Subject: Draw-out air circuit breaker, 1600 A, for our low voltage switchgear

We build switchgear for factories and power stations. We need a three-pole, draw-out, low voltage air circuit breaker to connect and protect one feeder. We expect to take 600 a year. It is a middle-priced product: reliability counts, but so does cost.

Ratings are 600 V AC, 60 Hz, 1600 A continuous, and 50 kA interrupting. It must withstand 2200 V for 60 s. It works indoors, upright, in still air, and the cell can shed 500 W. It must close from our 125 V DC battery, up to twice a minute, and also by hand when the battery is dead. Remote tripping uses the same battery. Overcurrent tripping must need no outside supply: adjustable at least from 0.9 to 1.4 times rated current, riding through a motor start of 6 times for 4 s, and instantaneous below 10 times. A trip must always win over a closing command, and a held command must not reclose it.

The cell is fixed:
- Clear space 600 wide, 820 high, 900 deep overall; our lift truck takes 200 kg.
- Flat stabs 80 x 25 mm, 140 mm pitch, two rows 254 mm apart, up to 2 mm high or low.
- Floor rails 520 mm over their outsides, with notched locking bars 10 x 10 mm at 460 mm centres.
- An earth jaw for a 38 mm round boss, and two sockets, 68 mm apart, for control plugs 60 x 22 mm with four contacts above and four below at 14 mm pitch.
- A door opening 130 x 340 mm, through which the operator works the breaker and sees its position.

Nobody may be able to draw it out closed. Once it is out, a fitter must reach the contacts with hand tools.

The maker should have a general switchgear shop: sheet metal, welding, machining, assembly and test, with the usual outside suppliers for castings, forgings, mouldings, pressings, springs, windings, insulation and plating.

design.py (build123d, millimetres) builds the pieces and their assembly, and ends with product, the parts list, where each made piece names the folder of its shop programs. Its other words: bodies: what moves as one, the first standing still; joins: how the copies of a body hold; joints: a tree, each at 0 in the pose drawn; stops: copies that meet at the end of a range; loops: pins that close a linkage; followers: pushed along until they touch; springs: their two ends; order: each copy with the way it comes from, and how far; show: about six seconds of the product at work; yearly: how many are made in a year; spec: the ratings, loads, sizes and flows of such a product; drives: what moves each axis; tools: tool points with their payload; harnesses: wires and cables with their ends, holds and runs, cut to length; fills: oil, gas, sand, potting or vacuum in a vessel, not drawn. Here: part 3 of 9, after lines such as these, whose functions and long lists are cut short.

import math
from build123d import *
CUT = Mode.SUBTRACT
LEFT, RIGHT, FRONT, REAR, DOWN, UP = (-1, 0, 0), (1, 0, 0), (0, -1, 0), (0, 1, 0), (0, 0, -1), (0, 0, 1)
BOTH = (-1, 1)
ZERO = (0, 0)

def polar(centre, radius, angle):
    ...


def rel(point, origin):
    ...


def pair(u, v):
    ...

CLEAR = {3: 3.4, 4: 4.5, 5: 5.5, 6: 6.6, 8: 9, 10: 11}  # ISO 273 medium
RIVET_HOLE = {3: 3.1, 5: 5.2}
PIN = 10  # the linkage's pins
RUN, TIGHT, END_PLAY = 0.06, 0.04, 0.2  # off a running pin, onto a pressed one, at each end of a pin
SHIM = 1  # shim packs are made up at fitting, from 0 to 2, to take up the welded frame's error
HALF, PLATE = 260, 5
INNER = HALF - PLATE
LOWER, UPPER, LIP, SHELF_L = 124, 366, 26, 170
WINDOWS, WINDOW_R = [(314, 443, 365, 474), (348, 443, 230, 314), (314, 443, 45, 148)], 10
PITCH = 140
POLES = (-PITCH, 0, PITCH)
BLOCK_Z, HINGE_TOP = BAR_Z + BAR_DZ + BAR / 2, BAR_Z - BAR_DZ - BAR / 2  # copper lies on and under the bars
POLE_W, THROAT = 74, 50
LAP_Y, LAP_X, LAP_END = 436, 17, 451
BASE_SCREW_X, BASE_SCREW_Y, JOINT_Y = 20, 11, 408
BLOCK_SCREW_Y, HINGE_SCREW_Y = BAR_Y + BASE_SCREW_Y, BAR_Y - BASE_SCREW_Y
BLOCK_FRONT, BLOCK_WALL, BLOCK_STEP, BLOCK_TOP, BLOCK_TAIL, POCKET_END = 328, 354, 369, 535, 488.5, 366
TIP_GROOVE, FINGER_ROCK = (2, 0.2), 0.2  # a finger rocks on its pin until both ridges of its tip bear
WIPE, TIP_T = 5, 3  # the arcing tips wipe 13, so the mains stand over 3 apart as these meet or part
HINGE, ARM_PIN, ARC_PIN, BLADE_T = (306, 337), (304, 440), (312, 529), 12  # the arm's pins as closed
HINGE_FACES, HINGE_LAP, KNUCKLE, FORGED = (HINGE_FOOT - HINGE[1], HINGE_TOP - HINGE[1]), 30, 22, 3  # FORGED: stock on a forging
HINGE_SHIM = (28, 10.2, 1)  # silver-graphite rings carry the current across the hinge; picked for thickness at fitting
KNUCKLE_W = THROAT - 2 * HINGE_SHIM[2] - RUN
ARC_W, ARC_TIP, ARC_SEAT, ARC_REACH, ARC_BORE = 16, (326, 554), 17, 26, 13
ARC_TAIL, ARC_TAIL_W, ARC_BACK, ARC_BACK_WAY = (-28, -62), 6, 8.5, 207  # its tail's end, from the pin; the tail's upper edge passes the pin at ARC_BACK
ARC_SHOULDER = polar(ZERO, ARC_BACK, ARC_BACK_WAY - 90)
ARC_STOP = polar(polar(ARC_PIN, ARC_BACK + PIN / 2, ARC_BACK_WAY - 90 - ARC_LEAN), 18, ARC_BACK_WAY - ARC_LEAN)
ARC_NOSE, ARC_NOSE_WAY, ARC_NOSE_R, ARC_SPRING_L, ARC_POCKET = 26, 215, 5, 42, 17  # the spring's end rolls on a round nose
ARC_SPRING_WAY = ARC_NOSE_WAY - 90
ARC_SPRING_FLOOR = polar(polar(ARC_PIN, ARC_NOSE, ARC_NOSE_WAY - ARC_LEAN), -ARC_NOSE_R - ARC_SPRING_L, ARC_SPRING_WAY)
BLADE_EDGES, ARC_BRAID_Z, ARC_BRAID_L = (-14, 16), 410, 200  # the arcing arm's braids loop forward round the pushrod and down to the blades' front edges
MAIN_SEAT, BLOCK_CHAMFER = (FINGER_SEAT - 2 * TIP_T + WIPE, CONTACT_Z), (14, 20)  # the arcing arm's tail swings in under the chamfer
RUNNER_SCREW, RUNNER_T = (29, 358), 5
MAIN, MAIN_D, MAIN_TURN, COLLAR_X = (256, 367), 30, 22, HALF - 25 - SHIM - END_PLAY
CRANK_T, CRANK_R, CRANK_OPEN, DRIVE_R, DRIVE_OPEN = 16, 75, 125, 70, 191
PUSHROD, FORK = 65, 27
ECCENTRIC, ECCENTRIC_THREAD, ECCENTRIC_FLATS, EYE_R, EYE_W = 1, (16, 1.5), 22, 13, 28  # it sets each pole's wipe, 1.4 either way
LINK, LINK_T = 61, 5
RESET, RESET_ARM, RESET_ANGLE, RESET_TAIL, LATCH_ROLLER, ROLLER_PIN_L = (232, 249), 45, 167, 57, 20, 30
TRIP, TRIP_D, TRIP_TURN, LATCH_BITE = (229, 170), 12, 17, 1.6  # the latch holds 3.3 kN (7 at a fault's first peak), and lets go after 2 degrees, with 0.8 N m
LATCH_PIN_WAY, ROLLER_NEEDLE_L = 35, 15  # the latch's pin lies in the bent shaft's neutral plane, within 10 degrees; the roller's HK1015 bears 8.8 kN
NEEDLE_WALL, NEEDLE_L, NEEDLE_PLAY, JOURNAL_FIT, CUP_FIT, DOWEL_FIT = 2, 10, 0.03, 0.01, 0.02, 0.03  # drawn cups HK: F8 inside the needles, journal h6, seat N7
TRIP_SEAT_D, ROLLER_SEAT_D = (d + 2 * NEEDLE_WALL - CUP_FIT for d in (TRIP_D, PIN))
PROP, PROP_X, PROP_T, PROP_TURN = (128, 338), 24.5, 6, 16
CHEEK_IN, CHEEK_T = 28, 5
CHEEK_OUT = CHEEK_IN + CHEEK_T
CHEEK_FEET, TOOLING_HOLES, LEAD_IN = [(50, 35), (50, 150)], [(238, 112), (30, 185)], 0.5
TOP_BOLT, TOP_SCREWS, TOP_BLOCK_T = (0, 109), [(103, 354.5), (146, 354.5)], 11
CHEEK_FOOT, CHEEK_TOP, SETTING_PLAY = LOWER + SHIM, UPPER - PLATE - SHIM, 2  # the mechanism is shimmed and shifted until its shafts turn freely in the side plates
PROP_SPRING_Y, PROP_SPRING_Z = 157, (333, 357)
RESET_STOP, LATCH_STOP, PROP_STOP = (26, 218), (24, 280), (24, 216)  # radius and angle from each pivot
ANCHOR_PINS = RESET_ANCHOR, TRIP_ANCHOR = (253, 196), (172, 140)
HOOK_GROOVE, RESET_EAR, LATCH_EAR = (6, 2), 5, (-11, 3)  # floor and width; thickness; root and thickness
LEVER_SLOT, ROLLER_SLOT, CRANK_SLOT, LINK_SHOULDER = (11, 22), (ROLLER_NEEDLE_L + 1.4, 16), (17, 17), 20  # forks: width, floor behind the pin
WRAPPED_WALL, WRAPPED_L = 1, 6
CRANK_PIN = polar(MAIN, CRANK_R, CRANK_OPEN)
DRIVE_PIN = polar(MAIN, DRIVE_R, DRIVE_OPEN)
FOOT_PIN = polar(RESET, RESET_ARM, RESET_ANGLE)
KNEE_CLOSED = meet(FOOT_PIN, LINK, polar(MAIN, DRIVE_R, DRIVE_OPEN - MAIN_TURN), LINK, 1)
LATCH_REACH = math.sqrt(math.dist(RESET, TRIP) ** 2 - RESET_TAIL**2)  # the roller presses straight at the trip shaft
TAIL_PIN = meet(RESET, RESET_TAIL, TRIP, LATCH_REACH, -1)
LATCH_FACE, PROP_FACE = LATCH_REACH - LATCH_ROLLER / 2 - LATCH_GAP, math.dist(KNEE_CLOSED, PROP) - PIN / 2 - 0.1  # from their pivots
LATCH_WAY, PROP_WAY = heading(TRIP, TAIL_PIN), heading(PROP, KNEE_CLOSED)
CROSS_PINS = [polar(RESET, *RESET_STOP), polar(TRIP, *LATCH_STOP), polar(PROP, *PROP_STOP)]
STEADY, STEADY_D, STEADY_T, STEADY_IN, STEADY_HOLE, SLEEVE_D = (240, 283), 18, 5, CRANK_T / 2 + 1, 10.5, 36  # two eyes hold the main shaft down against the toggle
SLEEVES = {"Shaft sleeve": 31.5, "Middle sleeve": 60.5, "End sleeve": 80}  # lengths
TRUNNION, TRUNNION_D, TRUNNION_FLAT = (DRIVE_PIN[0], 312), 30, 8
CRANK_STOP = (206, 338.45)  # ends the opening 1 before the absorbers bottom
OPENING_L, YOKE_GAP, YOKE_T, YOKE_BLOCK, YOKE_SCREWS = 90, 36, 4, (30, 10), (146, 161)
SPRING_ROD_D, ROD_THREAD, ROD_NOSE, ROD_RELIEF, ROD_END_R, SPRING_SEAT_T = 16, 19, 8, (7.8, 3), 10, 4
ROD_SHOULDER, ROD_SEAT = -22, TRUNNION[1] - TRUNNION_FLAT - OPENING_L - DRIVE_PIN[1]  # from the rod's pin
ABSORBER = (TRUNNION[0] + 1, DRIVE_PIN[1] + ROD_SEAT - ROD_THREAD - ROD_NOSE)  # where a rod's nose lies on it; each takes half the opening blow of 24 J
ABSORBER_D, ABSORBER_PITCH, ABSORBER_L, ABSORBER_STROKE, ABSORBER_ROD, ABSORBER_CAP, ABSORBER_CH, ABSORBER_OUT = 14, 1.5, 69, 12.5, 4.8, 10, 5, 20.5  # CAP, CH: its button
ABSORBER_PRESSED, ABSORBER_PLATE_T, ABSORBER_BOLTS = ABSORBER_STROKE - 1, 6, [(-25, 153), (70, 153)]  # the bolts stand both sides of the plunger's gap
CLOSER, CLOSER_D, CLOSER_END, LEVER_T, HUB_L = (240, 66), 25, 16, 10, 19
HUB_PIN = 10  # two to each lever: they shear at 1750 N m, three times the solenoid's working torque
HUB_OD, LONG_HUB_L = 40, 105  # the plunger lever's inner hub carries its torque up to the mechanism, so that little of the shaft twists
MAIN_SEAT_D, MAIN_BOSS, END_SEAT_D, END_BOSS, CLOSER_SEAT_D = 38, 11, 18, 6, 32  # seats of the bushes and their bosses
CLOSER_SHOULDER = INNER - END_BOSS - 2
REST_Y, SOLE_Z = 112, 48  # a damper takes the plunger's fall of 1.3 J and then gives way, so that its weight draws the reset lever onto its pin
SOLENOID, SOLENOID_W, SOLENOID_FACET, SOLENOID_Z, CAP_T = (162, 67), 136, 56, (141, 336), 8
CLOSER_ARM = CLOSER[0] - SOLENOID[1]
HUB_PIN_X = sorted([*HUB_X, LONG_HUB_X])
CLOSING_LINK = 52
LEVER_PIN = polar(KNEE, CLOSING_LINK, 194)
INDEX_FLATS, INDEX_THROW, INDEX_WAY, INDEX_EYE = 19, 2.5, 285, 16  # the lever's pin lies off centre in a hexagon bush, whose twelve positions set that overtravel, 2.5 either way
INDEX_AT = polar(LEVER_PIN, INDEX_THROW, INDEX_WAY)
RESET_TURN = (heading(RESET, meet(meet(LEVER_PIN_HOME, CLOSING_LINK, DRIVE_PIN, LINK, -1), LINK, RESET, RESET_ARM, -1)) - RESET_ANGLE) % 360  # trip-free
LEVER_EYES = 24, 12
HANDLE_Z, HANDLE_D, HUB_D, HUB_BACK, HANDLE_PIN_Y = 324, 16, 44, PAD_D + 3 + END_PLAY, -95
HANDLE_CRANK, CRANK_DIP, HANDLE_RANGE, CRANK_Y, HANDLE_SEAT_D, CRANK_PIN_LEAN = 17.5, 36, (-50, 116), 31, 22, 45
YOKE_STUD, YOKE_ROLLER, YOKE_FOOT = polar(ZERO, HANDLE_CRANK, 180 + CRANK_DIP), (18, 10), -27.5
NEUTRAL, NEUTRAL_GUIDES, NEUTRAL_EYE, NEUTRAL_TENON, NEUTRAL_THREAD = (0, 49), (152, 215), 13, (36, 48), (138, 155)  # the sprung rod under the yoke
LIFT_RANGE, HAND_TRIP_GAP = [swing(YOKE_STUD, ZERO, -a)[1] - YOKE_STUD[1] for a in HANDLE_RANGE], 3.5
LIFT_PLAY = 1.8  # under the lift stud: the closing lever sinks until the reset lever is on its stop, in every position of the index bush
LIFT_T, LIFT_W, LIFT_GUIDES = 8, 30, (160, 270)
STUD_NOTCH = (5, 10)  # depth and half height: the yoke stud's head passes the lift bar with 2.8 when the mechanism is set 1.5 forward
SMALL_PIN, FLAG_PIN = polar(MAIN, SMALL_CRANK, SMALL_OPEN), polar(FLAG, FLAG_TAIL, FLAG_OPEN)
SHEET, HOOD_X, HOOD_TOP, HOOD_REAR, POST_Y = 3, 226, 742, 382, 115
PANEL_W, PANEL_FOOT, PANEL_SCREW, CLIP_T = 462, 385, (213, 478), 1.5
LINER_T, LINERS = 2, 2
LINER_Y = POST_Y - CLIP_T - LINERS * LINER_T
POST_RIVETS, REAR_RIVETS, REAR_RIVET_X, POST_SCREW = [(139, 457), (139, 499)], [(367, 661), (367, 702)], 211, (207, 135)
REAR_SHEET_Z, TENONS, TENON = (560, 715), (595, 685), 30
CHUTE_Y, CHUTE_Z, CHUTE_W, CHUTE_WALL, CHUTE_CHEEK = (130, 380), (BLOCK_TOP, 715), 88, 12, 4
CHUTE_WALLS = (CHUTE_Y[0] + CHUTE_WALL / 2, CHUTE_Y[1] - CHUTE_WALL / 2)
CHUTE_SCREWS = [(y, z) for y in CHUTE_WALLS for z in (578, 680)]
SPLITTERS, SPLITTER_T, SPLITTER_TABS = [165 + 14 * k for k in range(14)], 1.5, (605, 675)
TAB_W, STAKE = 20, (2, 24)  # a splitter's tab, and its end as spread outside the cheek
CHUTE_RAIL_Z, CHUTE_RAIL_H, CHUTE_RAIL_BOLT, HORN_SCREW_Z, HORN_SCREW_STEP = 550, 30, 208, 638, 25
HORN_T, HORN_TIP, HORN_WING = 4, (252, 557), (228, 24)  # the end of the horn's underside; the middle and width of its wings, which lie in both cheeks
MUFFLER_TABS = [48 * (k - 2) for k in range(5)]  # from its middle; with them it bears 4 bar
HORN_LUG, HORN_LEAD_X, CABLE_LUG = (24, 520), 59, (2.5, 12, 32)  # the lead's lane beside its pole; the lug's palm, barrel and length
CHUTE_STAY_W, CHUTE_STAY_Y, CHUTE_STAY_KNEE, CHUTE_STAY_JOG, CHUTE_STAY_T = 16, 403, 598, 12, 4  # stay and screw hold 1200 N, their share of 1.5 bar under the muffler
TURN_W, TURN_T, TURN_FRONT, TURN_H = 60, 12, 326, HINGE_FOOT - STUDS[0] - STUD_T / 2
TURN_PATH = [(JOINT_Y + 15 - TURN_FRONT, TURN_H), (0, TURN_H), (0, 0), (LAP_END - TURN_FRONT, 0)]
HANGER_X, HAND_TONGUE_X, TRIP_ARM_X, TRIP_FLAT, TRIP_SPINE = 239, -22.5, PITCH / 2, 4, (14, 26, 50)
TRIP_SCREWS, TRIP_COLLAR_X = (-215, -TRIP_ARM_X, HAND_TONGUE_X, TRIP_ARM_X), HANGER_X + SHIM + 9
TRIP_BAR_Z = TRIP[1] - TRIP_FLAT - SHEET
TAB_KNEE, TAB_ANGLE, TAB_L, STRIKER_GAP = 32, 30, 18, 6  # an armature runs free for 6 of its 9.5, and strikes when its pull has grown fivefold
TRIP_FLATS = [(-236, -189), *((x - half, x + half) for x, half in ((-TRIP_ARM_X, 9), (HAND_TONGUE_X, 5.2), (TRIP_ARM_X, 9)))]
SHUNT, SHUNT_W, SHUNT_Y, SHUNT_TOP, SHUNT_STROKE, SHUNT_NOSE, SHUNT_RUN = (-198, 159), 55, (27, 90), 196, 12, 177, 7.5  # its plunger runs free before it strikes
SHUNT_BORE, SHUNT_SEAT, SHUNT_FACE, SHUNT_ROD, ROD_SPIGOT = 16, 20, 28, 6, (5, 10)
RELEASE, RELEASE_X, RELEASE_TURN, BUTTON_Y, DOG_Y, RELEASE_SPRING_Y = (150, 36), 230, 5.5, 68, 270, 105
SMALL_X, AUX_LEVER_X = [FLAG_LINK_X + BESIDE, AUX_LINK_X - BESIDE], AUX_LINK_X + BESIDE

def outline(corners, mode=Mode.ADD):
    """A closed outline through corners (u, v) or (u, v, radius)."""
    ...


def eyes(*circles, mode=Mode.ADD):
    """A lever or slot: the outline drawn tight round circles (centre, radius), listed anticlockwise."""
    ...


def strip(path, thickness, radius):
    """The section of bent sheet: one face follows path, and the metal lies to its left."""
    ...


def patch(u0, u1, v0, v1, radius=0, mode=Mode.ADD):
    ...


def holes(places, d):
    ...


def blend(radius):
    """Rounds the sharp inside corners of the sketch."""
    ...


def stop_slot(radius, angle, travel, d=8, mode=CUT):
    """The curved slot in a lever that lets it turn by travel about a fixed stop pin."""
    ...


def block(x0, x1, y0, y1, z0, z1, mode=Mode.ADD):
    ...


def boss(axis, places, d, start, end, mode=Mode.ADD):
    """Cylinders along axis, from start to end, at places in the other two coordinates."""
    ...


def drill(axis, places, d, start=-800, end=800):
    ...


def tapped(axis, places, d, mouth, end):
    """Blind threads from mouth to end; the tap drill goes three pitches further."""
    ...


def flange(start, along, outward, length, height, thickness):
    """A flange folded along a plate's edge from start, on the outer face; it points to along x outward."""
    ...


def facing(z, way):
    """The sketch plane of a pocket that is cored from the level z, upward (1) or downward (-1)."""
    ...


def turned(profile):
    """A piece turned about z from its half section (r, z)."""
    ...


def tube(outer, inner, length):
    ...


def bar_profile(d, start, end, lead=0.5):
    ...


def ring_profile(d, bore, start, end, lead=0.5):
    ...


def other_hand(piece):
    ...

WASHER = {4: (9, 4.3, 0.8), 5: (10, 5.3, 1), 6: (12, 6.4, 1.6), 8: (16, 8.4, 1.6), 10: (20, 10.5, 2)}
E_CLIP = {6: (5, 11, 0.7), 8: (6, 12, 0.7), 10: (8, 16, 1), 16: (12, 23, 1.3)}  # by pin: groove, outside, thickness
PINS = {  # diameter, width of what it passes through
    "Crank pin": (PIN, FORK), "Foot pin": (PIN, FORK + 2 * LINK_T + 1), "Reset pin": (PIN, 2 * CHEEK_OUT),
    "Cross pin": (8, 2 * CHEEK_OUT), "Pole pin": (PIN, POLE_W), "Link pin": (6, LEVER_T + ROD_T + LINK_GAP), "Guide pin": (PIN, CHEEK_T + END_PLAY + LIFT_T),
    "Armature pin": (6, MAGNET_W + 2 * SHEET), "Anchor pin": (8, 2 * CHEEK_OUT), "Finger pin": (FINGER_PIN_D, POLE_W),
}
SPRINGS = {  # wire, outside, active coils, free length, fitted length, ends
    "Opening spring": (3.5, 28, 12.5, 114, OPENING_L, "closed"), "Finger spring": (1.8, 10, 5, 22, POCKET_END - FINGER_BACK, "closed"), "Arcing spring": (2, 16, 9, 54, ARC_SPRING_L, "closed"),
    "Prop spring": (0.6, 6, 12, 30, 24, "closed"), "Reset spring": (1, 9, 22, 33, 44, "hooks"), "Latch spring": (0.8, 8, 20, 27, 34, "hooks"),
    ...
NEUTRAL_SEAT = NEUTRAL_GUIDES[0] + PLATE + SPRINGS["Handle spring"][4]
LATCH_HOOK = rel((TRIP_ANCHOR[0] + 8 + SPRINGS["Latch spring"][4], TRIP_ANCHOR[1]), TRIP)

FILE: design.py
def make_arc_runner():
    """Origin on the block's top, under the tip's back."""
    screw = RUNNER_SCREW[1] - ARC_TIP[0] - TIP_T
    with BuildPart() as runner:
        with BuildSketch(Plane.YZ):
            strip([(26, 165), (26, 75), (0, 34), (0, 0), (screw + 9, 0)], RUNNER_T, RUNNER_T)
        extrude(amount=ARC_W / 2 + 2, both=True)
        block(-POLE_W / 2, POLE_W / 2, screw - 9, screw + 9, 0, RUNNER_T)
        drill("z", pair(RUNNER_SCREW[0], screw), CLEAR[6])
    return runner.part


def hinge_forging():
    """Origin on the hinge."""
    (low, top), end = HINGE_FACES, JOINT_Y + 16 - HINGE[0]
    with BuildPart() as piece:
        with BuildSketch(Plane.YZ):
            outline([(-25, -2, 16), (-11, -22, 16), (13, -15, 16), (22, low - FORGED, 10), (end, low - FORGED, 2.5), (end, top + FORGED, 2.5), (13, top + FORGED, 5)])
        extrude(amount=TURN_W / 2, both=True, taper=3)
    return piece.part


def make_hinge_block():
    low, top = HINGE_FACES
    with BuildPart() as piece:
        add(hinge_forging())
        block(-TURN_W, TURN_W, 0, 2 * TURN_W, top, top + FORGED, CUT)
        block(-TURN_W, TURN_W, HINGE_LAP, 2 * TURN_W, 0, low, CUT)
        for s in BOTH:
            block(s * KNUCKLE_W / 2, s * TURN_W, -2 * KNUCKLE, KNUCKLE, -top, top, CUT)
        drill("x", [ZERO], PIN)
        drill("z", pair(BASE_SCREW_X, HINGE_SCREW_Y - HINGE[0]), CLEAR[8])
        drill("z", pair(LAP_X, JOINT_Y - HINGE[0]), 10)
    return piece.part


def make_hinge_shim():
    return tube(*HINGE_SHIM)


def make_blade():
    (front, rear), pin, stop = BLADE_EDGES, rel(ARC_PIN, HINGE), rel(ARC_STOP, HINGE)
    with BuildPart() as blade:
        with BuildSketch(Plane.YZ):
            outline([(front, -16, 14), (rear, -16, 14), (rear, pin[1] + 7, 10), (stop[0] - 10, stop[1] + 16, 10), (stop[0] - 10, stop[1] - 7, 10), (front, stop[1] - 17, 8)])
            holes([ZERO, rel(ARM_PIN, HINGE), pin, stop], PIN)
        extrude(amount=BLADE_T / 2, both=True)
    return blade.part


def make_contact_block():
    """Origin in the middle of the tip's seat."""
    with BuildPart() as piece:
        with BuildSketch(Plane.YZ):
            outline([(0, -16), (0, 14), (-25, 14), (-25, BLOCK_CHAMFER[1] - 16), (BLOCK_CHAMFER[0] - 25, -16)])
        extrude(amount=THROAT / 2, both=True)
        with BuildSketch(Plane((0, *rel(ARC_SPRING_FLOOR, MAIN_SEAT)), x_dir=RIGHT, z_dir=(0, *polar(ZERO, 1, ARC_SPRING_WAY)))):
            Circle(ARC_POCKET / 2)
        extrude(amount=ARC_SPRING_L, mode=CUT)
    return piece.part


def arcing_forging():
    """The current runs from the tip past the pin and down the whole tail, so that its own field, there and in the braids' loops, presses the tips together:
    at 50 kA with 1500 N as the mains part, and the spring with 110 more, against 500 of constriction.."""
    (y, z), nose = ARC_TAIL, polar(ZERO, ARC_NOSE, ARC_NOSE_WAY)
    with BuildPart() as arm:
        with BuildSketch(Plane.YZ):
            outline([ARC_SHOULDER, (*polar(ARC_SHOULDER, 29, ARC_BACK_WAY), 18), (y - 16, -33, 24), (y - 2, z - 5, 3), (y + 5, z - 2, 3), (y - 6, -34, 14), (-29, -19, 6), (-14, -9.5, 6), (0, -9)])
            outline([(ARC_SEAT - 1, ARC_REACH + 7), (6, 54, 2), (0, 54, 2), (8, ARC_REACH + 4)])  # the arc runs up this horn
        extrude(amount=ARC_TAIL_W / 2, both=True, taper=3)
        with BuildSketch(Plane.YZ):
            eyes((nose, 3.5), (polar(nose, -9, ARC_SPRING_WAY), 2))  # enters the spring
        extrude(amount=ARC_TAIL_W / 2 + 1, both=True, taper=3)
        with BuildSketch(Plane.YZ):
            outline([(10, -11, 10), (ARC_SEAT + 1.5, ARC_REACH - 9, 6), (ARC_SEAT + 1.5, ARC_REACH + 10, 2), (7, ARC_REACH + 10, 4), (3, 20, 15), (-11, 6, 10), (-11, -11, 10)])
            with Locations(nose):
                Circle(ARC_NOSE_R)
        extrude(amount=ARC_W / 2, both=True, taper=3)
    return arm.part


def make_arcing_arm():
    with BuildPart() as arm:
        add(arcing_forging())
        block(-ARC_W, ARC_W, ARC_SEAT, ARC_SEAT + 2, 0, 2 * ARC_REACH, CUT)  # the tip's seat
        drill("x", [ZERO], ARC_BORE)
    return arm.part


def make_arcing_spacer():
    """Its spigot insulates the arcing arm from its pin, so that no current passes the tail by.."""
    bore, spigot, shoulder, end = (PIN + 0.1) / 2, (ARC_BORE - FINGER_ROCK / 2) / 2, (THROAT - ARC_W) / 2 - 2 * END_PLAY, THROAT / 2 - END_PLAY
    return turned([(bore, 0), (9, 0), (9, shoulder), (spigot, shoulder), (spigot, end - 0.4), (spigot - 0.4, end), (bore, end)])


def make_arcing_stop():
    """Glass-fibre rod, which gives under the free arcing arm's blow of 1.6 J.."""
    with BuildPart() as rod:
        boss("x", [ZERO], PIN - 0.1, -POLE_W / 2, POLE_W / 2)
    return rod.part


def make_pushrod(bore=PIN):
    """Forked for the crank."""
    slot = CRANK_T / 2 + 0.5
    with BuildPart() as rod:
        with BuildSketch():
            patch(-FORK / 2, FORK / 2, -EYE_R, PUSHROD + EYE_R + 1)
            patch(-slot, slot, -20, 26, 1.5, CUT)
        extrude(amount=EYE_R + 1, both=True, taper=1)
        with BuildSketch(Plane.YZ):
            eyes((ZERO, 11), ((PUSHROD, 0), EYE_R))
        extrude(amount=FORK, both=True, mode=Mode.INTERSECT)
        boss("x", [(PUSHROD, 0)], 2 * EYE_R - 2, -EYE_W / 2, EYE_W / 2)
        for s in BOTH:
            with BuildSketch(facing(s * EYE_R, -s)):
                patch(-slot, slot, 32, PUSHROD - EYE_R, 3)
            extrude(amount=EYE_R - 3, taper=2, mode=CUT)
        drill("x", [ZERO], bore)
        drill("x", [(PUSHROD, 0)], ECCENTRIC_THREAD[0] + 0.2)
    return rod.part


def eccentric_profile():
    r, corner, end = ECCENTRIC_THREAD[0] / 2, 0.6 * ECCENTRIC_FLATS, THROAT / 2 - 2 * END_PLAY
    return [(0, -end), (r - 1, -end), (r, 1 - end), (r, EYE_W / 2), (corner, EYE_W / 2), (corner, end), (0, end)]


def make_eccentric():
    with BuildPart() as bush:
        with BuildSketch():
            RegularPolygon(ECCENTRIC_FLATS / 2, 6, major_radius=False)
        extrude(amount=THROAT / 2, both=True)
        add(turned(eccentric_profile()), mode=Mode.INTERSECT)
        drill("z", [(ECCENTRIC, 0)], PIN)
    return bush.part

def make_series_turn():
    """Origin on the lower stud's top, under the turn's front."""
    with BuildPart() as turn:
        with BuildSketch(Plane.YZ):
            strip(TURN_PATH, TURN_T, TURN_T)
        extrude(amount=TURN_W / 2, both=True)
        drill("z", pair(LAP_X, LAP_Y - TURN_FRONT), CLEAR[10], 0, TURN_T)
        drill("z", pair(LAP_X, JOINT_Y - TURN_FRONT), CLEAR[10], TURN_H - TURN_T, TURN_H)
        drill("z", pair(BASE_SCREW_X, HINGE_SCREW_Y - TURN_FRONT), CLEAR[8], TURN_H - TURN_T, TURN_H)
    return turn.part


# ---------------------------------------------------------------- arc chutes
def make_chute_cheek():
    """Its nose sits on the chute rail, as the rear wall does on the fixed block."""
    (front, rear), (low, top), rail = CHUTE_Y, CHUTE_Z, CHUTE_RAIL_Z + CHUTE_RAIL_H / 2
    with BuildPart() as cheek:
        with BuildSketch(Plane.YZ):
            outline([(front + 4, low), (front + 90, low - 35, 10), (rear, low - 35, 5), (rear, top + 14, 3), (front - 10, top + 14, 3), (front - 10, rail), (front + 4, rail, 4)])
            with Locations(*[(y, z) for y in SPLITTERS for z in SPLITTER_TABS]):
                SlotCenterToCenter(19.5, SPLITTER_T + 0.2, rotation=90, mode=CUT)
            with Locations(*[(sum(CHUTE_Y) / 2 + y, top + CHUTE_CHEEK / 2) for y in MUFFLER_TABS]):
                SlotCenterToCenter(TAB_W, CHUTE_CHEEK + 0.3, mode=CUT)
            with Locations((HORN_WING[0], HORN_TIP[1] + HORN_T / 2)):
                SlotCenterToCenter(HORN_WING[1], HORN_T + 0.3, mode=CUT)
            holes(CHUTE_SCREWS, CLEAR[5])
        extrude(amount=CHUTE_CHEEK / 2, both=True)
    return cheek.part


def make_chute_wall():
    low, top = CHUTE_Z
    with BuildPart() as wall:
        block(-CHUTE_W / 2, CHUTE_W / 2, -CHUTE_WALL / 2, CHUTE_WALL / 2, 0, top - low)
        for s in BOTH:
            tapped("x", [(0, z - low) for _, z in CHUTE_SCREWS[:2]], 5, s * CHUTE_W / 2, s * (CHUTE_W / 2 - 14))
        tapped("z", [ZERO], 5, top - low, top - low - 14)
        drill("y", [(0, CHUTE_RAIL_Z - low)], 6)
        drill("y", [(0, HORN_SCREW_Z + z - low) for z in (0, HORN_SCREW_STEP)], CLEAR[6])
    return wall.part


def make_splitter(staked=True):
    """Its tabs are spread outside the cheeks, and so tie them together against the arc's pressure."""
    half, outside, (head, spread) = CHUTE_W / 2 - 0.1, CHUTE_W / 2 + CHUTE_CHEEK, STAKE
    with BuildPart() as plate:
        with BuildSketch(Plane.XZ):
            patch(-half, half, -30, 95)
            with Locations(*[(0, z - SPLITTER_TABS[0]) for z in SPLITTER_TABS]):
                Rectangle(2 * (outside + (0 if staked else head * spread / TAB_W)), TAB_W)
                if staked:
                    with Locations(*pair(outside + head / 2, 0)):
                        Rectangle(head, spread)
            outline([(-30, -31), (30, -31), (15, 25), (0, 55, 3), (-15, 25)], CUT)  # draws the arc up
        extrude(amount=SPLITTER_T / 2, both=True)
    return plate.part


def make_arc_horn():
    """Its end takes the arc from the open arcing arm, and its wings pass the arc's 300 N to the cheeks; a branch reaches below the chute, to the lead from the hinge block."""
    origin = (CHUTE_Y[0] + CHUTE_WALL, HORN_SCREW_Z)
    (x, z), (end, low) = rel(HORN_LUG, (0, HORN_SCREW_Z)), rel(HORN_TIP, origin)
    with BuildPart() as horn:
        with BuildSketch(Plane.YZ):
            strip([(0, 62), (0, low), (end, low)], HORN_T, 6)
        extrude(amount=10, both=True)
        with BuildSketch(Plane.XY.offset(low)):
            with Locations((0, HORN_WING[0] - origin[0])):
                Rectangle(CHUTE_W + 2 * CHUTE_CHEEK, HORN_WING[1])
        extrude(amount=HORN_T)
        with BuildSketch(Plane.XZ):
            outline([(0, low + 16), (x - 9, low + 16, 2), (x - 9, z - 10, 3), (x + 10, z - 10, 3), (x + 10, low + 36, 8), (0, low + 36)])
        extrude(amount=HORN_T, dir=REAR)
        drill("y", [ZERO, (0, HORN_SCREW_STEP)], CLEAR[6])
        drill("y", [(x, z)], CLEAR[8])
    return horn.part


def make_muffler():
    """Its tabs pass through both cheeks, so it spans the chute's width, not its length."""
    span = CHUTE_WALLS[1] - CHUTE_WALLS[0]
    with BuildPart() as muffler:
        with BuildSketch():
            Rectangle(CHUTE_W - 5, span + CHUTE_WALL)
            with Locations(*[(0, y) for y in MUFFLER_TABS]):
                Rectangle(CHUTE_W + 2 * CHUTE_CHEEK + 2, TAB_W)
            blend(2.2)
            with GridLocations(0, 14, 1, 15):
                SlotOverall(64, 6, mode=CUT)
            holes([(0, s * span / 2) for s in BOTH], CLEAR[5])
        extrude(amount=CHUTE_CHEEK)
    return muffler.part


def make_chute_stay():
    """It stands on the fixed block behind the hood, and its screw pins the chute's rear wall down. Origin under its bolt."""
    knee, screw = CHUTE_STAY_KNEE - BLOCK_TAIL, HORN_SCREW_Z - BLOCK_TAIL
    with BuildPart() as stay:
        with BuildSketch(Plane.YZ):
            strip([(9, CHUTE_STAY_T), (-CHUTE_STAY_JOG, CHUTE_STAY_T), (-CHUTE_STAY_JOG, knee - CHUTE_STAY_JOG), (0, knee), (0, screw + 9)], CHUTE_STAY_T, CHUTE_STAY_T)
        extrude(amount=CHUTE_STAY_W / 2, both=True)
        drill("z", [ZERO], CLEAR[6], 0, CHUTE_STAY_T)
        drill("y", [(0, screw)], CLEAR[6])
    return stay.part


def make_chute_rail():
    with BuildPart() as rail:
        block(-219, 219, 0, CHUTE_WALL, -CHUTE_RAIL_H / 2, CHUTE_RAIL_H / 2)
        drill("y", pair(CHUTE_RAIL_BOLT, 0), 6)
        drill("y", [(x, 0) for x in POLES], CLEAR[6])
        drill("y", [(x, 0) for x in POLES], 14, 0, 3)
    return rail.part


# ---------------------------------------------------------------- hood
def barrier_outline(front):
    """It stands on the upper shelf and on the first pole bar."""
    outline([(front, PANEL_FOOT), (141, PANEL_FOOT), (141, UPPER), (222, UPPER), (222, 396), (327, 396), (327, BLOCK_Z), (HOOD_REAR, BLOCK_Z), (HOOD_REAR, HOOD_TOP), (front, HOOD_TOP)])


def make_side_barrier():
    with BuildPart() as barrier:
        with BuildSketch(Plane.YZ):
            barrier_outline(POST_Y + CLIP_T)
            holes(POST_RIVETS + REAR_RIVETS, RIVET_HOLE[5])
        extrude(amount=SHEET / 2, both=True)
    return barrier.part


def make_phase_barrier():
    with BuildPart() as barrier:
        with BuildSketch(Plane.YZ):
            barrier_outline(POST_Y - CLIP_T)
            for z in TENONS:
                patch(LINER_Y + 0.2, HOOD_REAR + SHEET, z - TENON / 2, z + TENON / 2)
            patch(LINER_Y, CHUTE_Y[0] + 0.4, CHUTE_RAIL_Z - 16.5, CHUTE_RAIL_Z + 16.5, 2, CUT)
        extrude(amount=SHEET / 2, both=True)
    return barrier.part


def mortises():
    with Locations(*[p for z in TENONS for p in pair(PITCH / 2, z)]):
        SlotCenterToCenter(TENON - 1, SHEET + 0.3, rotation=90, mode=CUT)


def make_front_panel():
    with BuildPart() as panel:
        with BuildSketch(Plane.XZ):
            patch(-PANEL_W / 2, PANEL_W / 2, PANEL_FOOT, HOOD_TOP)
            holes(pair(*PANEL_SCREW), CLEAR[6])
        extrude(amount=SHEET)
    return panel.part


def make_panel_liner():
    with BuildPart() as liner:
        with BuildSketch(Plane.XZ):
            patch(-PANEL_W / 2, PANEL_W / 2, PANEL_FOOT, HOOD_TOP)
            holes(pair(*PANEL_SCREW), CLEAR[6])
            holes(pair(CHUTE_RAIL_BOLT, CHUTE_RAIL_Z), 14)  # the heads of the chute rail's bolts lie in these
            mortises()
        extrude(amount=-LINER_T)
    return liner.part


def make_rear_sheet():
    with BuildPart() as sheet:
        with BuildSketch(Plane.XZ):
            patch(-PANEL_W / 2, PANEL_W / 2, *REAR_SHEET_Z)
            holes([p for _, z in REAR_RIVETS for p in pair(REAR_RIVET_X, z)], RIVET_HOLE[5])
            holes([(x, HORN_SCREW_Z) for x in POLES], CLEAR[6])
            mortises()
        extrude(amount=-SHEET)
    return sheet.part


def make_right_hood_post():
    """Origin on the shelf, under the post's outer corner."""
    x, y = rel(POST_SCREW, (HOOD_X, POST_Y))
    with BuildPart() as post:
        with BuildSketch(Plane.XY.offset(74)):
            strip([(-30, 0), (0, 0), (0, 35)], SHEET, SHEET)
        extrude(amount=125)
        with BuildSketch(Plane.YZ.offset(-30)):
            strip([(0, 74), (0, 0), (31, 0)], SHEET, SHEET)
        extrude(amount=21)
        drill("z", [(x, y)], CLEAR[5], 0, SHEET)
        drill("x", [rel(p, (POST_Y, UPPER)) for p in POST_RIVETS], RIVET_HOLE[5])
        drill("y", [rel(p, (HOOD_X, UPPER)) for p in (PANEL_SCREW, (CHUTE_RAIL_BOLT, CHUTE_RAIL_Z))], CLEAR[6])
    return post.part


def make_left_hood_post():
    return other_hand(make_right_hood_post())


def make_hood_angle():
    reach, step = HOOD_X - REAR_RIVET_X, (REAR_RIVETS[1][1] - REAR_RIVETS[0][1]) / 2
    with BuildPart() as angle:
        with BuildSketch():
            strip([(0, -26), (0, 0), (-26, 0)], SHEET, SHEET)
        extrude(amount=step + 12, both=True)
        for axis in "xy":
            drill(axis, [(-reach, s * step) for s in BOTH], RIVET_HOLE[5])
    return angle.part


def make_panel_clip():
    """It wraps the side barrier's front edge; origin on the panel screw."""
    out = HOOD_X + SHEET + CLIP_T - PANEL_SCREW[0]
    with BuildPart() as clip:
        with BuildSketch():
            strip([(-12, 0), (out, 0), (out, 14)], CLIP_T, CLIP_T)
        extrude(amount=35, both=True)
        drill("y", [ZERO], CLEAR[6])
    return clip.part


# ---------------------------------------------------------------- main shaft and opening springs
def make_main_shaft():
    with BuildPart() as shaft:
        add(turned(bar_profile(MAIN_D - RUN, -HALF, HALF, 1)), rotation=(0, 90, 0))
        drill("z", [(x, 0) for x in POLES], 8)
        drill("z", pair(COLLAR_X, 0), 5)
        drill("y", [(x, 0) for x in SMALL_X], 5)
    return shaft.part


def make_main_collar():
    with BuildPart() as collar:
        add(turned(ring_profile(40, MAIN_D, -LEVER_T / 2, LEVER_T / 2)), rotation=(0, 90, 0))
        drill("z", [ZERO], 5)
    return collar.part


def make_pole_crank():
    """One arm takes the pushrod."""
    pins = [rel(CRANK_PIN, MAIN), rel(DRIVE_PIN, MAIN)]
    with BuildPart() as crank:
        with BuildSketch(Plane.YZ):
            eyes((ZERO, 25), *((p, 11) for p in pins))
            eyes(((-55, -2), 8), ((-33, 4), 8), ((-41, 36), 8), mode=CUT)  # less mass to start and to stop
            holes([ZERO], MAIN_D)
            holes(pins, PIN)
        extrude(amount=CRANK_T / 2, both=True)
        drill("z", [ZERO], 8)
    return crank.part


def make_small_crank():
    pin = rel(SMALL_PIN, MAIN)
    with BuildPart() as crank:
        with BuildSketch(Plane.YZ):
            eyes((ZERO, 19), (pin, 7))  # its hub keeps 8 from the nearest blade
            holes([ZERO], MAIN_D)
            holes([pin], 6)
        extrude(amount=LEVER_T / 2, both=True)
        drill("y", [ZERO], 5)
    return crank.part


def make_sleeve(name):
    return tube(SLEEVE_D, MAIN_D + 0.1, SLEEVES[name])  # it insulates the shaft, and lies dry on it, shut in between cranks and collars


def make_shaft_steady():
    """Its eye bears on top of a sleeve, and leaves the shaft free fore and aft.."""
    foot = rel(STEADY, MAIN)
    with BuildPart() as steady:
        with BuildSketch(Plane.YZ):
            eyes((ZERO, 26), (foot, 15))
            SlotCenterToCenter(2, SLEEVE_D + 0.2, mode=CUT)
            holes([foot], STEADY_D + 0.2)
        extrude(amount=STEADY_T / 2, both=True)
    return steady.part


def make_steady_bar():
    with BuildPart() as bar:
        add(turned(bar_profile(STEADY_D, -CHEEK_IN, CHEEK_IN)))
        boss("z", [ZERO], STEADY_D + 3, -STEADY_IN, STEADY_IN)
        for s in BOTH:
            tapped("z", [ZERO], 10, s * CHEEK_IN, s * (CHEEK_IN - 16))
    return bar.part


def make_yoke_cheek():
    """Origin on the trunnion."""
    (width, height), (y, top) = YOKE_BLOCK, rel((sum(YOKE_SCREWS) / 2, UPPER - PLATE), TRUNNION)
    with BuildPart() as plate:
        with BuildSketch(Plane.YZ):
            outline([(y - width / 2, top), (y - width / 2, top - 20, 8), (-20, -23, 15), (28, -23, 15), (28, top - height - 5, 8), (y + width / 2, top - height - 5, 3), (y + width / 2, top)])
            holes([rel(CRANK_STOP, TRUNNION)], 8)
            holes([ZERO], TRUNNION_D)
        extrude(amount=YOKE_T / 2, both=True)
    return plate.part


def make_yoke_block():
    width, height = YOKE_BLOCK
    with BuildPart() as piece:
        block(-YOKE_GAP / 2, YOKE_GAP / 2, -width / 2, width / 2, -height, 0)
        drill("z", [(0, y - sum(YOKE_SCREWS) / 2) for y in YOKE_SCREWS], 6)
    return piece.part


def make_trunnion():
    half = YOKE_GAP / 2 + YOKE_T + 1
    with BuildPart() as trunnion:
        add(turned(bar_profile(TRUNNION_D - 0.2, -half, half, 1)), rotation=(0, 90, 0))
        for s in BOTH:
            block(-TRUNNION_D / 2, TRUNNION_D / 2, -20, 20, s * TRUNNION_FLAT, s * 20, CUT)
        drill("z", [ZERO], SPRING_ROD_D)
    return trunnion.part


def rod_profile():
    """The spring rod's shank, up to its shoulder."""
    r, end, (neck, width) = SPRING_ROD_D / 2 - 0.1, ROD_SEAT - ROD_THREAD, ROD_RELIEF
    relief = [(5, ROD_SEAT - width), (neck / 2, ROD_SEAT - width), (neck / 2, ROD_SEAT)]
    return [(0, end - ROD_NOSE), (neck / 2 - 0.5, end - ROD_NOSE), (neck / 2, end - ROD_NOSE + 0.5), (neck / 2, end), (5, end + 1), *relief, (r - 0.5, ROD_SEAT), (r, ROD_SEAT + 0.5), (r, ROD_SHOULDER)]


def make_spring_rod():
    """Origin on its pin."""
    slot, floor = CRANK_SLOT
    with BuildPart() as rod:
        add(turned([*rod_profile(), (0, ROD_SHOULDER)]))
        with BuildSketch(Plane.YZ):
            outline([(-11, ROD_SHOULDER), (11, ROD_SHOULDER), (11, 11, ROD_END_R), (-11, 11, ROD_END_R)])
            holes([ZERO], PIN)
        extrude(amount=FORK / 2, both=True)
        block(-slot / 2, slot / 2, -12, 12, -floor, 12, CUT)
    return rod.part


def make_absorber_plate():
    """It lies on the lower shelf's rear edge."""
    seat = (0, ABSORBER[0])
    with BuildPart() as plate:
        with BuildSketch():
            eyes(*((p, 10) for p in ABSORBER_BOLTS), (seat, 14))
            holes(ABSORBER_BOLTS, CLEAR[6])
            holes([seat], ABSORBER_D + 0.5)
        extrude(amount=ABSORBER_PLATE_T / 2, both=True)
    return plate.part


def make_spring_seat():
    """A cup for the opening spring's end."""
    bore, cup = 5.25, SPRINGS["Opening spring"][1] / 2 + 0.5
    return turned([(bore, 0), (cup, 0), (cup, -2), (cup + 2, -2), (cup + 2, SPRING_SEAT_T - 1), (cup + 1, SPRING_SEAT_T), (bore, SPRING_SEAT_T)])


# ---------------------------------------------------------------- mechanism
def cheek(guides):
    """The right-hand cheek, its inner face at x = 0."""
    bend = CHEEK_FOOT + 2 * CHEEK_T
    with BuildPart() as plate:
        with BuildSketch(Plane.YZ):
            outline([(14, bend), (14, 215, 5), (55, 235, 5), (55, CHEEK_TOP), (168, CHEEK_TOP), (168, 330, 5), (261, 291, 10), (261, 178, 3),
                     (242, 178, 3), (242, 158, 3), (261, 158, 3), (261, 42, 15), (216, 42, 15), (176, 110, 5), (176, bend, 3)])
            patch(86, 158, 185, 306, WINDOW_R, CUT)
            for z in NEUTRAL_GUIDES:
                patch(NEUTRAL_TENON[0] - 0.1, NEUTRAL_TENON[1] + 0.1, z, z + PLATE + 0.2, mode=CUT)
            holes([RESET, *guides], PIN)
            holes([*CROSS_PINS, *ANCHOR_PINS], 8)
            holes([PROP], PIN + 2 * WRAPPED_WALL)
            holes([TRIP], TRIP_SEAT_D)
            holes([STEADY], STEADY_HOLE)
            holes([CLOSER], CLOSER_SEAT_D)
            holes(TOP_SCREWS + TOOLING_HOLES, CLEAR[6])
        extrude(amount=CHEEK_T)
        chamfer([edge for edge in plate.edges().filter_by(GeomType.CIRCLE) if edge.is_closed and CLEAR[6] + 1 < 2 * edge.radius < CLOSER_SEAT_D - 1], LEAD_IN)
        flange((0, 168, bend), FRONT, DOWN, 154, 34, CHEEK_T)
        drill("z", [(x - CHEEK_IN, y) for x, y in CHEEK_FEET], CLEAR[8])
    return plate.part


def make_right_cheek():
    return cheek([])


def make_left_cheek():
    return other_hand(cheek([(SOLENOID[1], z) for z in LIFT_GUIDES]))


def make_foot_shim():
    with BuildPart() as shim:
        with BuildSketch():
            patch(-12, 12, CHEEK_FEET[0][1] - 14, CHEEK_FEET[1][1] + 14, 3)
            holes([(0, y) for _, y in CHEEK_FEET], CLEAR[8])
        extrude(amount=SHIM)
    return shim.part


def make_trip_boss():
    return tube(24, TRIP_SEAT_D, NEEDLE_L - CHEEK_T)


def make_top_block():
    y, top = TOP_BOLT[1], CHEEK_TOP
    with BuildPart() as piece:
        block(-CHEEK_IN, CHEEK_IN, -15, 55, -TOP_BLOCK_T, 0)
        drill("z", [ZERO], 10)
        drill("z", pair(PROP_X - 1, PROP_SPRING_Y - y), 6.5, -TOP_BLOCK_T, PROP_SPRING_Z[1] - top)
        for s in BOTH:
            tapped("x", [rel(p, (y, top)) for p in TOP_SCREWS], 6, s * CHEEK_IN, s * (CHEEK_IN - 12))
    return piece.part


def make_toggle_link():
    with BuildPart() as link:
        with BuildSketch(Plane.YZ):
            eyes((ZERO, 11), ((LINK, 0), 11))
            holes([ZERO, (LINK, 0)], PIN)
            holes([(LINK / 2, 0)], 8)
        extrude(amount=LINK_T / 2, both=True)
    return link.part


def link_spacer(gap):
    r, end = (8 + TIGHT) / 2, gap / 2 + LINK_T
    return turned([(0, -end), (r - 0.4, -end), (r, 0.4 - end), (r, -gap / 2), (6, -gap / 2), (6, gap / 2), (r, gap / 2), (r, end - 0.4), (r - 0.4, end), (0, end)])


def make_upper_link_spacer():
    return link_spacer(FORK - 2 * LINK_T)


def make_lower_link_spacer():
    return link_spacer(FORK + 1)


def make_knee_pin():
    groove, outside, thickness = E_CLIP[PIN]
    with BuildPart() as pin:
        add(turned(bar_profile(PIN - RUN, 0.5 - CHEEK_IN, CHEEK_IN - 0.5)))
        with Locations(*[Location(Plane((0, 0, s * (PINS["Foot pin"][1] / 2 + END_PLAY)), z_dir=(0, 0, s))) for s in BOTH]):
            add(tube(outside, groove, thickness + 0.05), mode=CUT)
    return pin.part


def make_closing_link():
    """Origin on the knee; forked for the closing lever."""
    slot, floor = LEVER_SLOT
    with BuildPart() as link:
        with BuildSketch(Plane.YZ):
            eyes((ZERO, 11), ((CLOSING_LINK, 0), 11))
            holes([ZERO, (CLOSING_LINK, 0)], PIN)
        extrude(amount=FORK / 2, both=True)
        with BuildSketch():
            patch(-slot / 2, slot / 2, CLOSING_LINK - floor, CLOSING_LINK + floor)
            for s in BOTH:
                patch(s * (FORK / 2 - LINK_T - END_PLAY), s * FORK, -LINK_SHOULDER, LINK_SHOULDER, 3)
        extrude(amount=12, both=True, mode=CUT)
    return link.part


def make_latch_roller():
    return turned(ring_profile(LATCH_ROLLER, ROLLER_SEAT_D, 0, ROLLER_NEEDLE_L + 1))


def reset_lever_blank():
    body = (ZERO, 12), (rel(FOOT_PIN, RESET), 11), (rel(TAIL_PIN, RESET), 9.5)
    with BuildPart() as lever:
        with BuildSketch(Plane.YZ):
            eyes(*body)
            patch(8, RESET_ANCHOR[0] - RESET[0] + 5, -4.6, 5, 2)  # the ear for its spring
            blend(6.5)
        extrude(amount=RESET_EAR / 2, both=True)
        with BuildSketch(Plane.YZ):
            eyes(*body)
        extrude(amount=FORK / 2, both=True)
    return lever.part


def make_reset_lever():
    tail, (slot, floor) = rel(TAIL_PIN, RESET), ROLLER_SLOT
    with BuildPart() as lever:
        add(reset_lever_blank())
        with BuildSketch(Plane.YZ):
            stop_slot(*RESET_STOP, -RESET_TURN, mode=Mode.ADD)
        extrude(amount=FORK / 2, both=True, mode=CUT)
        block(-slot / 2, slot / 2, -RESET_TAIL, 0, -2 * RESET_TAIL, tail[1] + floor, CUT)
        drill("x", [ZERO, rel(FOOT_PIN, RESET)], PIN)
        drill("x", [tail], PIN - DOWEL_FIT)
        drill("x", [(RESET_ANCHOR[0] - RESET[0], -1)], 3)
    return lever.part


def latch_blank(stock=0):
    """Its face is an arc about the trip shaft, so that turning it doesn't lift the roller."""
    y, z = LATCH_HOOK
    with BuildPart() as latch:
        with BuildSketch(Plane.YZ):
            with Locations(Rot(0, 0, LATCH_WAY)):
                patch(0, LATCH_REACH, -LATCH_BITE, 8)
            Circle(LATCH_FACE + stock, mode=Mode.INTERSECT)
            Circle(10)
            outline([(-9, 0), (LATCH_EAR[0], z + 5, 3), (y - 3.7, z + 5, 2), (y - 3.7, z - 5, 2), (14, z - 5, 8), (9, 0)])
            blend(3.5)
        extrude(amount=LEVER_T / 2, both=True)
    return latch.part


def make_latch():
    root, ear = LATCH_EAR
    with BuildPart() as latch:
        add(latch_blank())
        with BuildSketch(Plane.YZ):
            stop_slot(*LATCH_STOP, -TRIP_TURN, mode=Mode.ADD)
        extrude(amount=LEVER_T / 2, both=True, mode=CUT)
        with BuildSketch(Plane.XY.offset(LATCH_HOOK[1])):  # thinned for the spring's hook
            for s in BOTH:
                patch(s * ear / 2, s * LEVER_T, -LATCH_FACE, root, 1)
        extrude(amount=12, both=True, mode=CUT)
        drill("x", [ZERO], TRIP_D)
        drill("x", [LATCH_HOOK], 3)
        with Locations(Rot(LATCH_PIN_WAY - 90, 0, 0)):
            drill("z", [ZERO], 4, -TRIP_D - 6, TRIP_D)
    return latch.part


def make_prop():
    """It rides on the knee pin and drops in behind it; its end is square to the pin's thrust."""
    knee = rel(KNEE_CLOSED, PROP)
    seat = rel((PROP_SPRING_Y, PROP_SPRING_Z[0]), PROP)
    with BuildPart() as prop:
        with BuildSketch(Plane.YZ):
            outline([(-32, 2, 4), (-30, -23, 6), (-12, -23, 4), (0, -10, 6), (35, knee[1] - 2), (60, knee[1] - 2), (60, seat[1]), (seat[0] - 7, seat[1]), (6, 9, 6), (-8, 9, 6)])
            with Locations(Rot(0, 0, PROP_WAY)):
                patch(PROP_FACE, 2 * PROP_FACE, -PROP_FACE, PROP_FACE, mode=CUT)
            holes([ZERO], 12)
            stop_slot(*PROP_STOP, -PROP_TURN)
        extrude(amount=PROP_T / 2, both=True)
    return prop.part


def make_prop_spindle():
    seat, journal, shoulder, end = (12 + TIGHT) / 2, (PIN - RUN) / 2, PROP_X - PROP_T / 2, CHEEK_IN - END_PLAY
    half = [(7.5, shoulder), (seat, shoulder), (seat, end - 0.3), (seat - 0.3, end), (journal, end), (journal, CHEEK_OUT + 1), (journal - 0.5, CHEEK_OUT + 1.5), (0, CHEEK_OUT + 1.5)]
    return turned([*((r, -z) for r, z in half[::-1]), *half])


def make_trip_shaft():
    with BuildPart() as shaft:
        add(turned(bar_profile(TRIP_D - JOURNAL_FIT, -INNER, INNER)), rotation=(0, 90, 0))
        for s in BOTH:
            for start, end in TRIP_FLATS:
                block(start, end, -TRIP_D, TRIP_D, s * TRIP_FLAT, s * TRIP_D, CUT)
        drill("z", pair(TRIP_COLLAR_X, 0), 4)
        with Locations(Rot(LATCH_PIN_WAY - 90, 0, 0)):
            drill("z", [ZERO], 4)
        drill("z", [(x, 0) for x in TRIP_SCREWS], CLEAR[4])
    return shaft.part


def make_trip_collar():
    """A cap on each end of the trip shaft; origin on its pin."""
    with BuildPart() as collar:
        add(turned([(TRIP_D / 2, -5.7), (TRIP_D / 2 + 0.5, -6.2), (11, -6.2), (11, 8), (10, 9), (0, 9), (0, 6.5), (TRIP_D / 2, 6.5)]), rotation=(0, 90, 0))
        drill("z", [ZERO], 4)
    return collar.part


def make_trip_bar():
    """Armatures and interlock lift its tabs; the lift bar presses its long tongue, and the shunt plunger wedges its ramp down."""
    (front, rear, tab), low = TRIP_SPINE, TRIP_BAR_Z - TRIP[1]
    touch = polar(rel((SHUNT_NOSE + SHUNT_RUN, SHUNT[1]), TRIP), SHUNT_ROD / 2, -45)
    arms = [c for x, half, end in ((TRIP_ARM_X, 8, -6), (HAND_TONGUE_X, 5, -52), (-TRIP_ARM_X, 8, -6)) for c in ((x + half, front, 2), (x + half, end, 2), (x - half, end, 2), (x - half, front, 2))]
    roots = [c for x in POLES for c in ((x - 5, rear, 2), (x - 5, rear + 3), (x + 5, rear + 3), (x + 5, rear, 2))]
    with BuildPart() as bar:
        with BuildSketch(Plane.XY.offset(low)):
            outline([(-RELEASE_X - 5, -6, 2), (-RELEASE_X - 5, tab, 2), (5 - RELEASE_X, tab, 2), (5 - RELEASE_X, rear, 2), *roots[:-1], (PITCH + 5, front, 2), *arms, (SHUNT[0] + 8, front, 2), (SHUNT[0] + 8, -6)])
            holes([(x, 0) for x in TRIP_SCREWS], CLEAR[4])
        extrude(amount=SHEET)
        with BuildSketch(*[Plane.YZ.offset(x) for x in POLES]):
            strip([(rear, low), (TAB_KNEE, low), polar((TAB_KNEE, low), TAB_L, TAB_ANGLE)], SHEET, SHEET)
        extrude(amount=5, both=True)
        with BuildSketch(Plane.YZ.offset(SHUNT[0])):
            strip([(0, -TRIP_FLAT), (touch[0] - touch[1] - TRIP_FLAT, -TRIP_FLAT), polar(touch, -8, 45)], SHEET, SHEET)
        extrude(amount=8, both=True)
    return bar.part


def make_closing_shaft():
    r, end, shoulder = (CLOSER_D - RUN) / 2, (CLOSER_END - 0.1) / 2, CLOSER_SHOULDER
    with BuildPart() as shaft:
        add(turned([(0, -46), (r - 1, -46), (r, -45), (r, shoulder - 1), (r - 1, shoulder), (end, shoulder), (end, HALF), (end - 1, HALF + 1), (0, HALF + 1)]), rotation=(0, 90, 0))
        drill("z", [(x, 0) for x in HUB_PIN_X], HUB_PIN)
    return shaft.part

def lever_hub(length):
    """Origin on its pin."""
    with BuildPart() as hub:
        add(turned(ring_profile(HUB_OD, CLOSER_D, -HUB_L / 2, length - HUB_L / 2)), rotation=(0, 90, 0))
        drill("z", [ZERO], HUB_PIN)
    return hub.part


def make_lever_hub():
    return lever_hub(HUB_L)


def make_long_hub():
    return lever_hub(LONG_HUB_L)


def index_points():
    """The twelve-point hole that takes the index bush, about its middle."""
    flat = (INDEX_FLATS + 0.1) / 2
    return [polar(ZERO, flat / math.cos(math.radians(15 if k % 2 else 30)), INDEX_WAY + 15 * k) for k in range(24)]


def make_index_bush():
    """The closing link's fork shuts it in. Origin in its middle; its bore lies toward -x."""
    with BuildPart() as bush:
        with BuildSketch():
            RegularPolygon(INDEX_FLATS / 2, 6, major_radius=False)
            holes([(-INDEX_THROW, 0)], PIN)
        extrude(amount=LEVER_T / 2, both=True)
    return bush.part


def closing_lever_blank():
    """Its upright straightens the toggle through the closing link; its sole falls back on the damper."""
    (y, z), nose, sole = rel(LEVER_PIN, CLOSER), -CLOSER_ARM - 14, SOLE_Z - CLOSER[1]
    with BuildPart() as lever:
        with BuildSketch(Plane.YZ):
            outline([(nose, sole, 14), (-100, sole), (24, -25, 23), (24, 25, 23), (y + 65, 20, 20), (y + 34, 45, 30), (y + 10, z + 11, 10), (y - 11, z + 11, 10), (y - 8, 15, 8), (nose, 14, 14)])
            with Locations(rel(INDEX_AT, CLOSER)):
                Circle(INDEX_EYE)
            blend(8)
            holes([ZERO], CLOSER_D)
            holes([rel(INDEX_AT, CLOSER)], INDEX_FLATS)
            holes([(-CLOSER_ARM, 0)], 12)
        extrude(amount=LEVER_T / 2, both=True)
    return lever.part


def make_closing_lever():
    with BuildPart() as lever:
        add(closing_lever_blank())
        with BuildSketch(Plane.YZ):
            with Locations(rel(INDEX_AT, CLOSER)):
                outline(index_points())
        extrude(amount=LEVER_T / 2, both=True, mode=CUT)
    return lever.part


def make_plunger_lever():
    with BuildPart() as lever:
        with BuildSketch(Plane.YZ):
            eyes((ZERO, LEVER_EYES[0]), ((-CLOSER_ARM - 1, 0), LEVER_EYES[1]))
            holes([ZERO], CLOSER_D)
            eyes(((-CLOSER_ARM - 3, 0), 5.05), ((1 - CLOSER_ARM, 0), 5.05), mode=CUT)
        extrude(amount=LEVER_T / 2, both=True)
    return lever.part


def make_lift_bar():
    """Raised, it lifts the closing lever by its stud; lowered, its finger presses a trip paddle. Origin on the stud."""
    down, up = LIFT_RANGE
    y, z = rel((TRIP[0] - 45, TRIP[1] - TRIP_FLAT + HAND_TRIP_GAP), (SOLENOID[1], CLOSER[1]))
    with BuildPart() as bar:
        with BuildSketch(Plane.YZ):
            patch(-LIFT_W / 2, LIFT_W / 2, -20, HANDLE_Z + 7 - CLOSER[1], 3)
            outline([(0, z + 6), (y - 6, z + 6), (y - 3, z, 2), (y + 2, z, 2), (y + 4, z + 16, 3), (0, z + 24)])
            blend(4)
            patch(-6.5, 8.5, -6.05 - LIFT_PLAY, up - down + 8, 3, CUT)
            patch(-LIFT_W, STUD_NOTCH[0] - LIFT_W / 2, *(HANDLE_Z + YOKE_STUD[1] + s * STUD_NOTCH[1] - CLOSER[1] for s in BOTH), 3, CUT)
            for guide in LIFT_GUIDES:
                eyes(((0, guide - CLOSER[1] - up - 1), PIN / 2 + 0.05), ((0, guide - CLOSER[1] - down), PIN / 2 + 0.05), mode=CUT)
        extrude(amount=LIFT_T / 2, both=True)
    return bar.part


def make_lift_yoke():
    z, r = YOKE_STUD[1], YOKE_ROLLER[0] / 2 + 0.05
    with BuildPart() as yoke:
        with BuildSketch(Plane.XZ):
            patch(-36, 16, YOKE_FOOT, 8.5, 3)
            eyes(((-HANDLE_CRANK - 1, z), r), ((-1, z), r), mode=CUT)
        extrude(amount=LIFT_T)
    return yoke.part


def make_yoke_stud():
    """Pressed into the handle crank up to its shoulder; its head keeps the roller on."""
    seat, journal, head = (8 + TIGHT) / 2, (PIN - RUN) / 2, LEVER_T + YOKE_ROLLER[1] + END_PLAY
    return turned([(0, 0), (seat - 0.5, 0), (seat, 0.5), (seat, LEVER_T), (journal, LEVER_T), (journal, head), (7, head), (7, head + 1.5), (0, head + 1.5)])


def make_yoke_roller():
    return turned(ring_profile(YOKE_ROLLER[0], PIN + 2 * WRAPPED_WALL, 0, YOKE_ROLLER[1]))


def make_neutral_guide():
    """Its tenons lie in the cheeks, ahead of the lift bar."""
    front, rear = (y - NEUTRAL[1] for y in NEUTRAL_TENON)
    with BuildPart() as guide:
        with BuildSketch():
            patch(-CHEEK_IN, CHEEK_IN, front - 12, rear + 3, 1)
            patch(-CHEEK_OUT, CHEEK_OUT, front, rear)
            Circle(NEUTRAL_EYE)
            holes([ZERO], PIN + 0.3)
        extrude(amount=PLATE)
    return guide.part


def make_neutral_rod():
    """The falling yoke stops on it with the handle plumb, as set by its nut; only a hand presses it down to trip. Origin on its spring."""
    groove, outside, clip = E_CLIP[PIN]
    with BuildPart() as rod:
        add(turned(bar_profile(PIN, NEUTRAL_THREAD[0] - NEUTRAL_SEAT, HANDLE_Z + YOKE_FOOT - NEUTRAL_SEAT, 1)))
        with Locations((0, 0, WASHER[PIN][2] - 0.05)):
            add(tube(outside, groove, clip + 0.05), mode=CUT)
    return rod.part
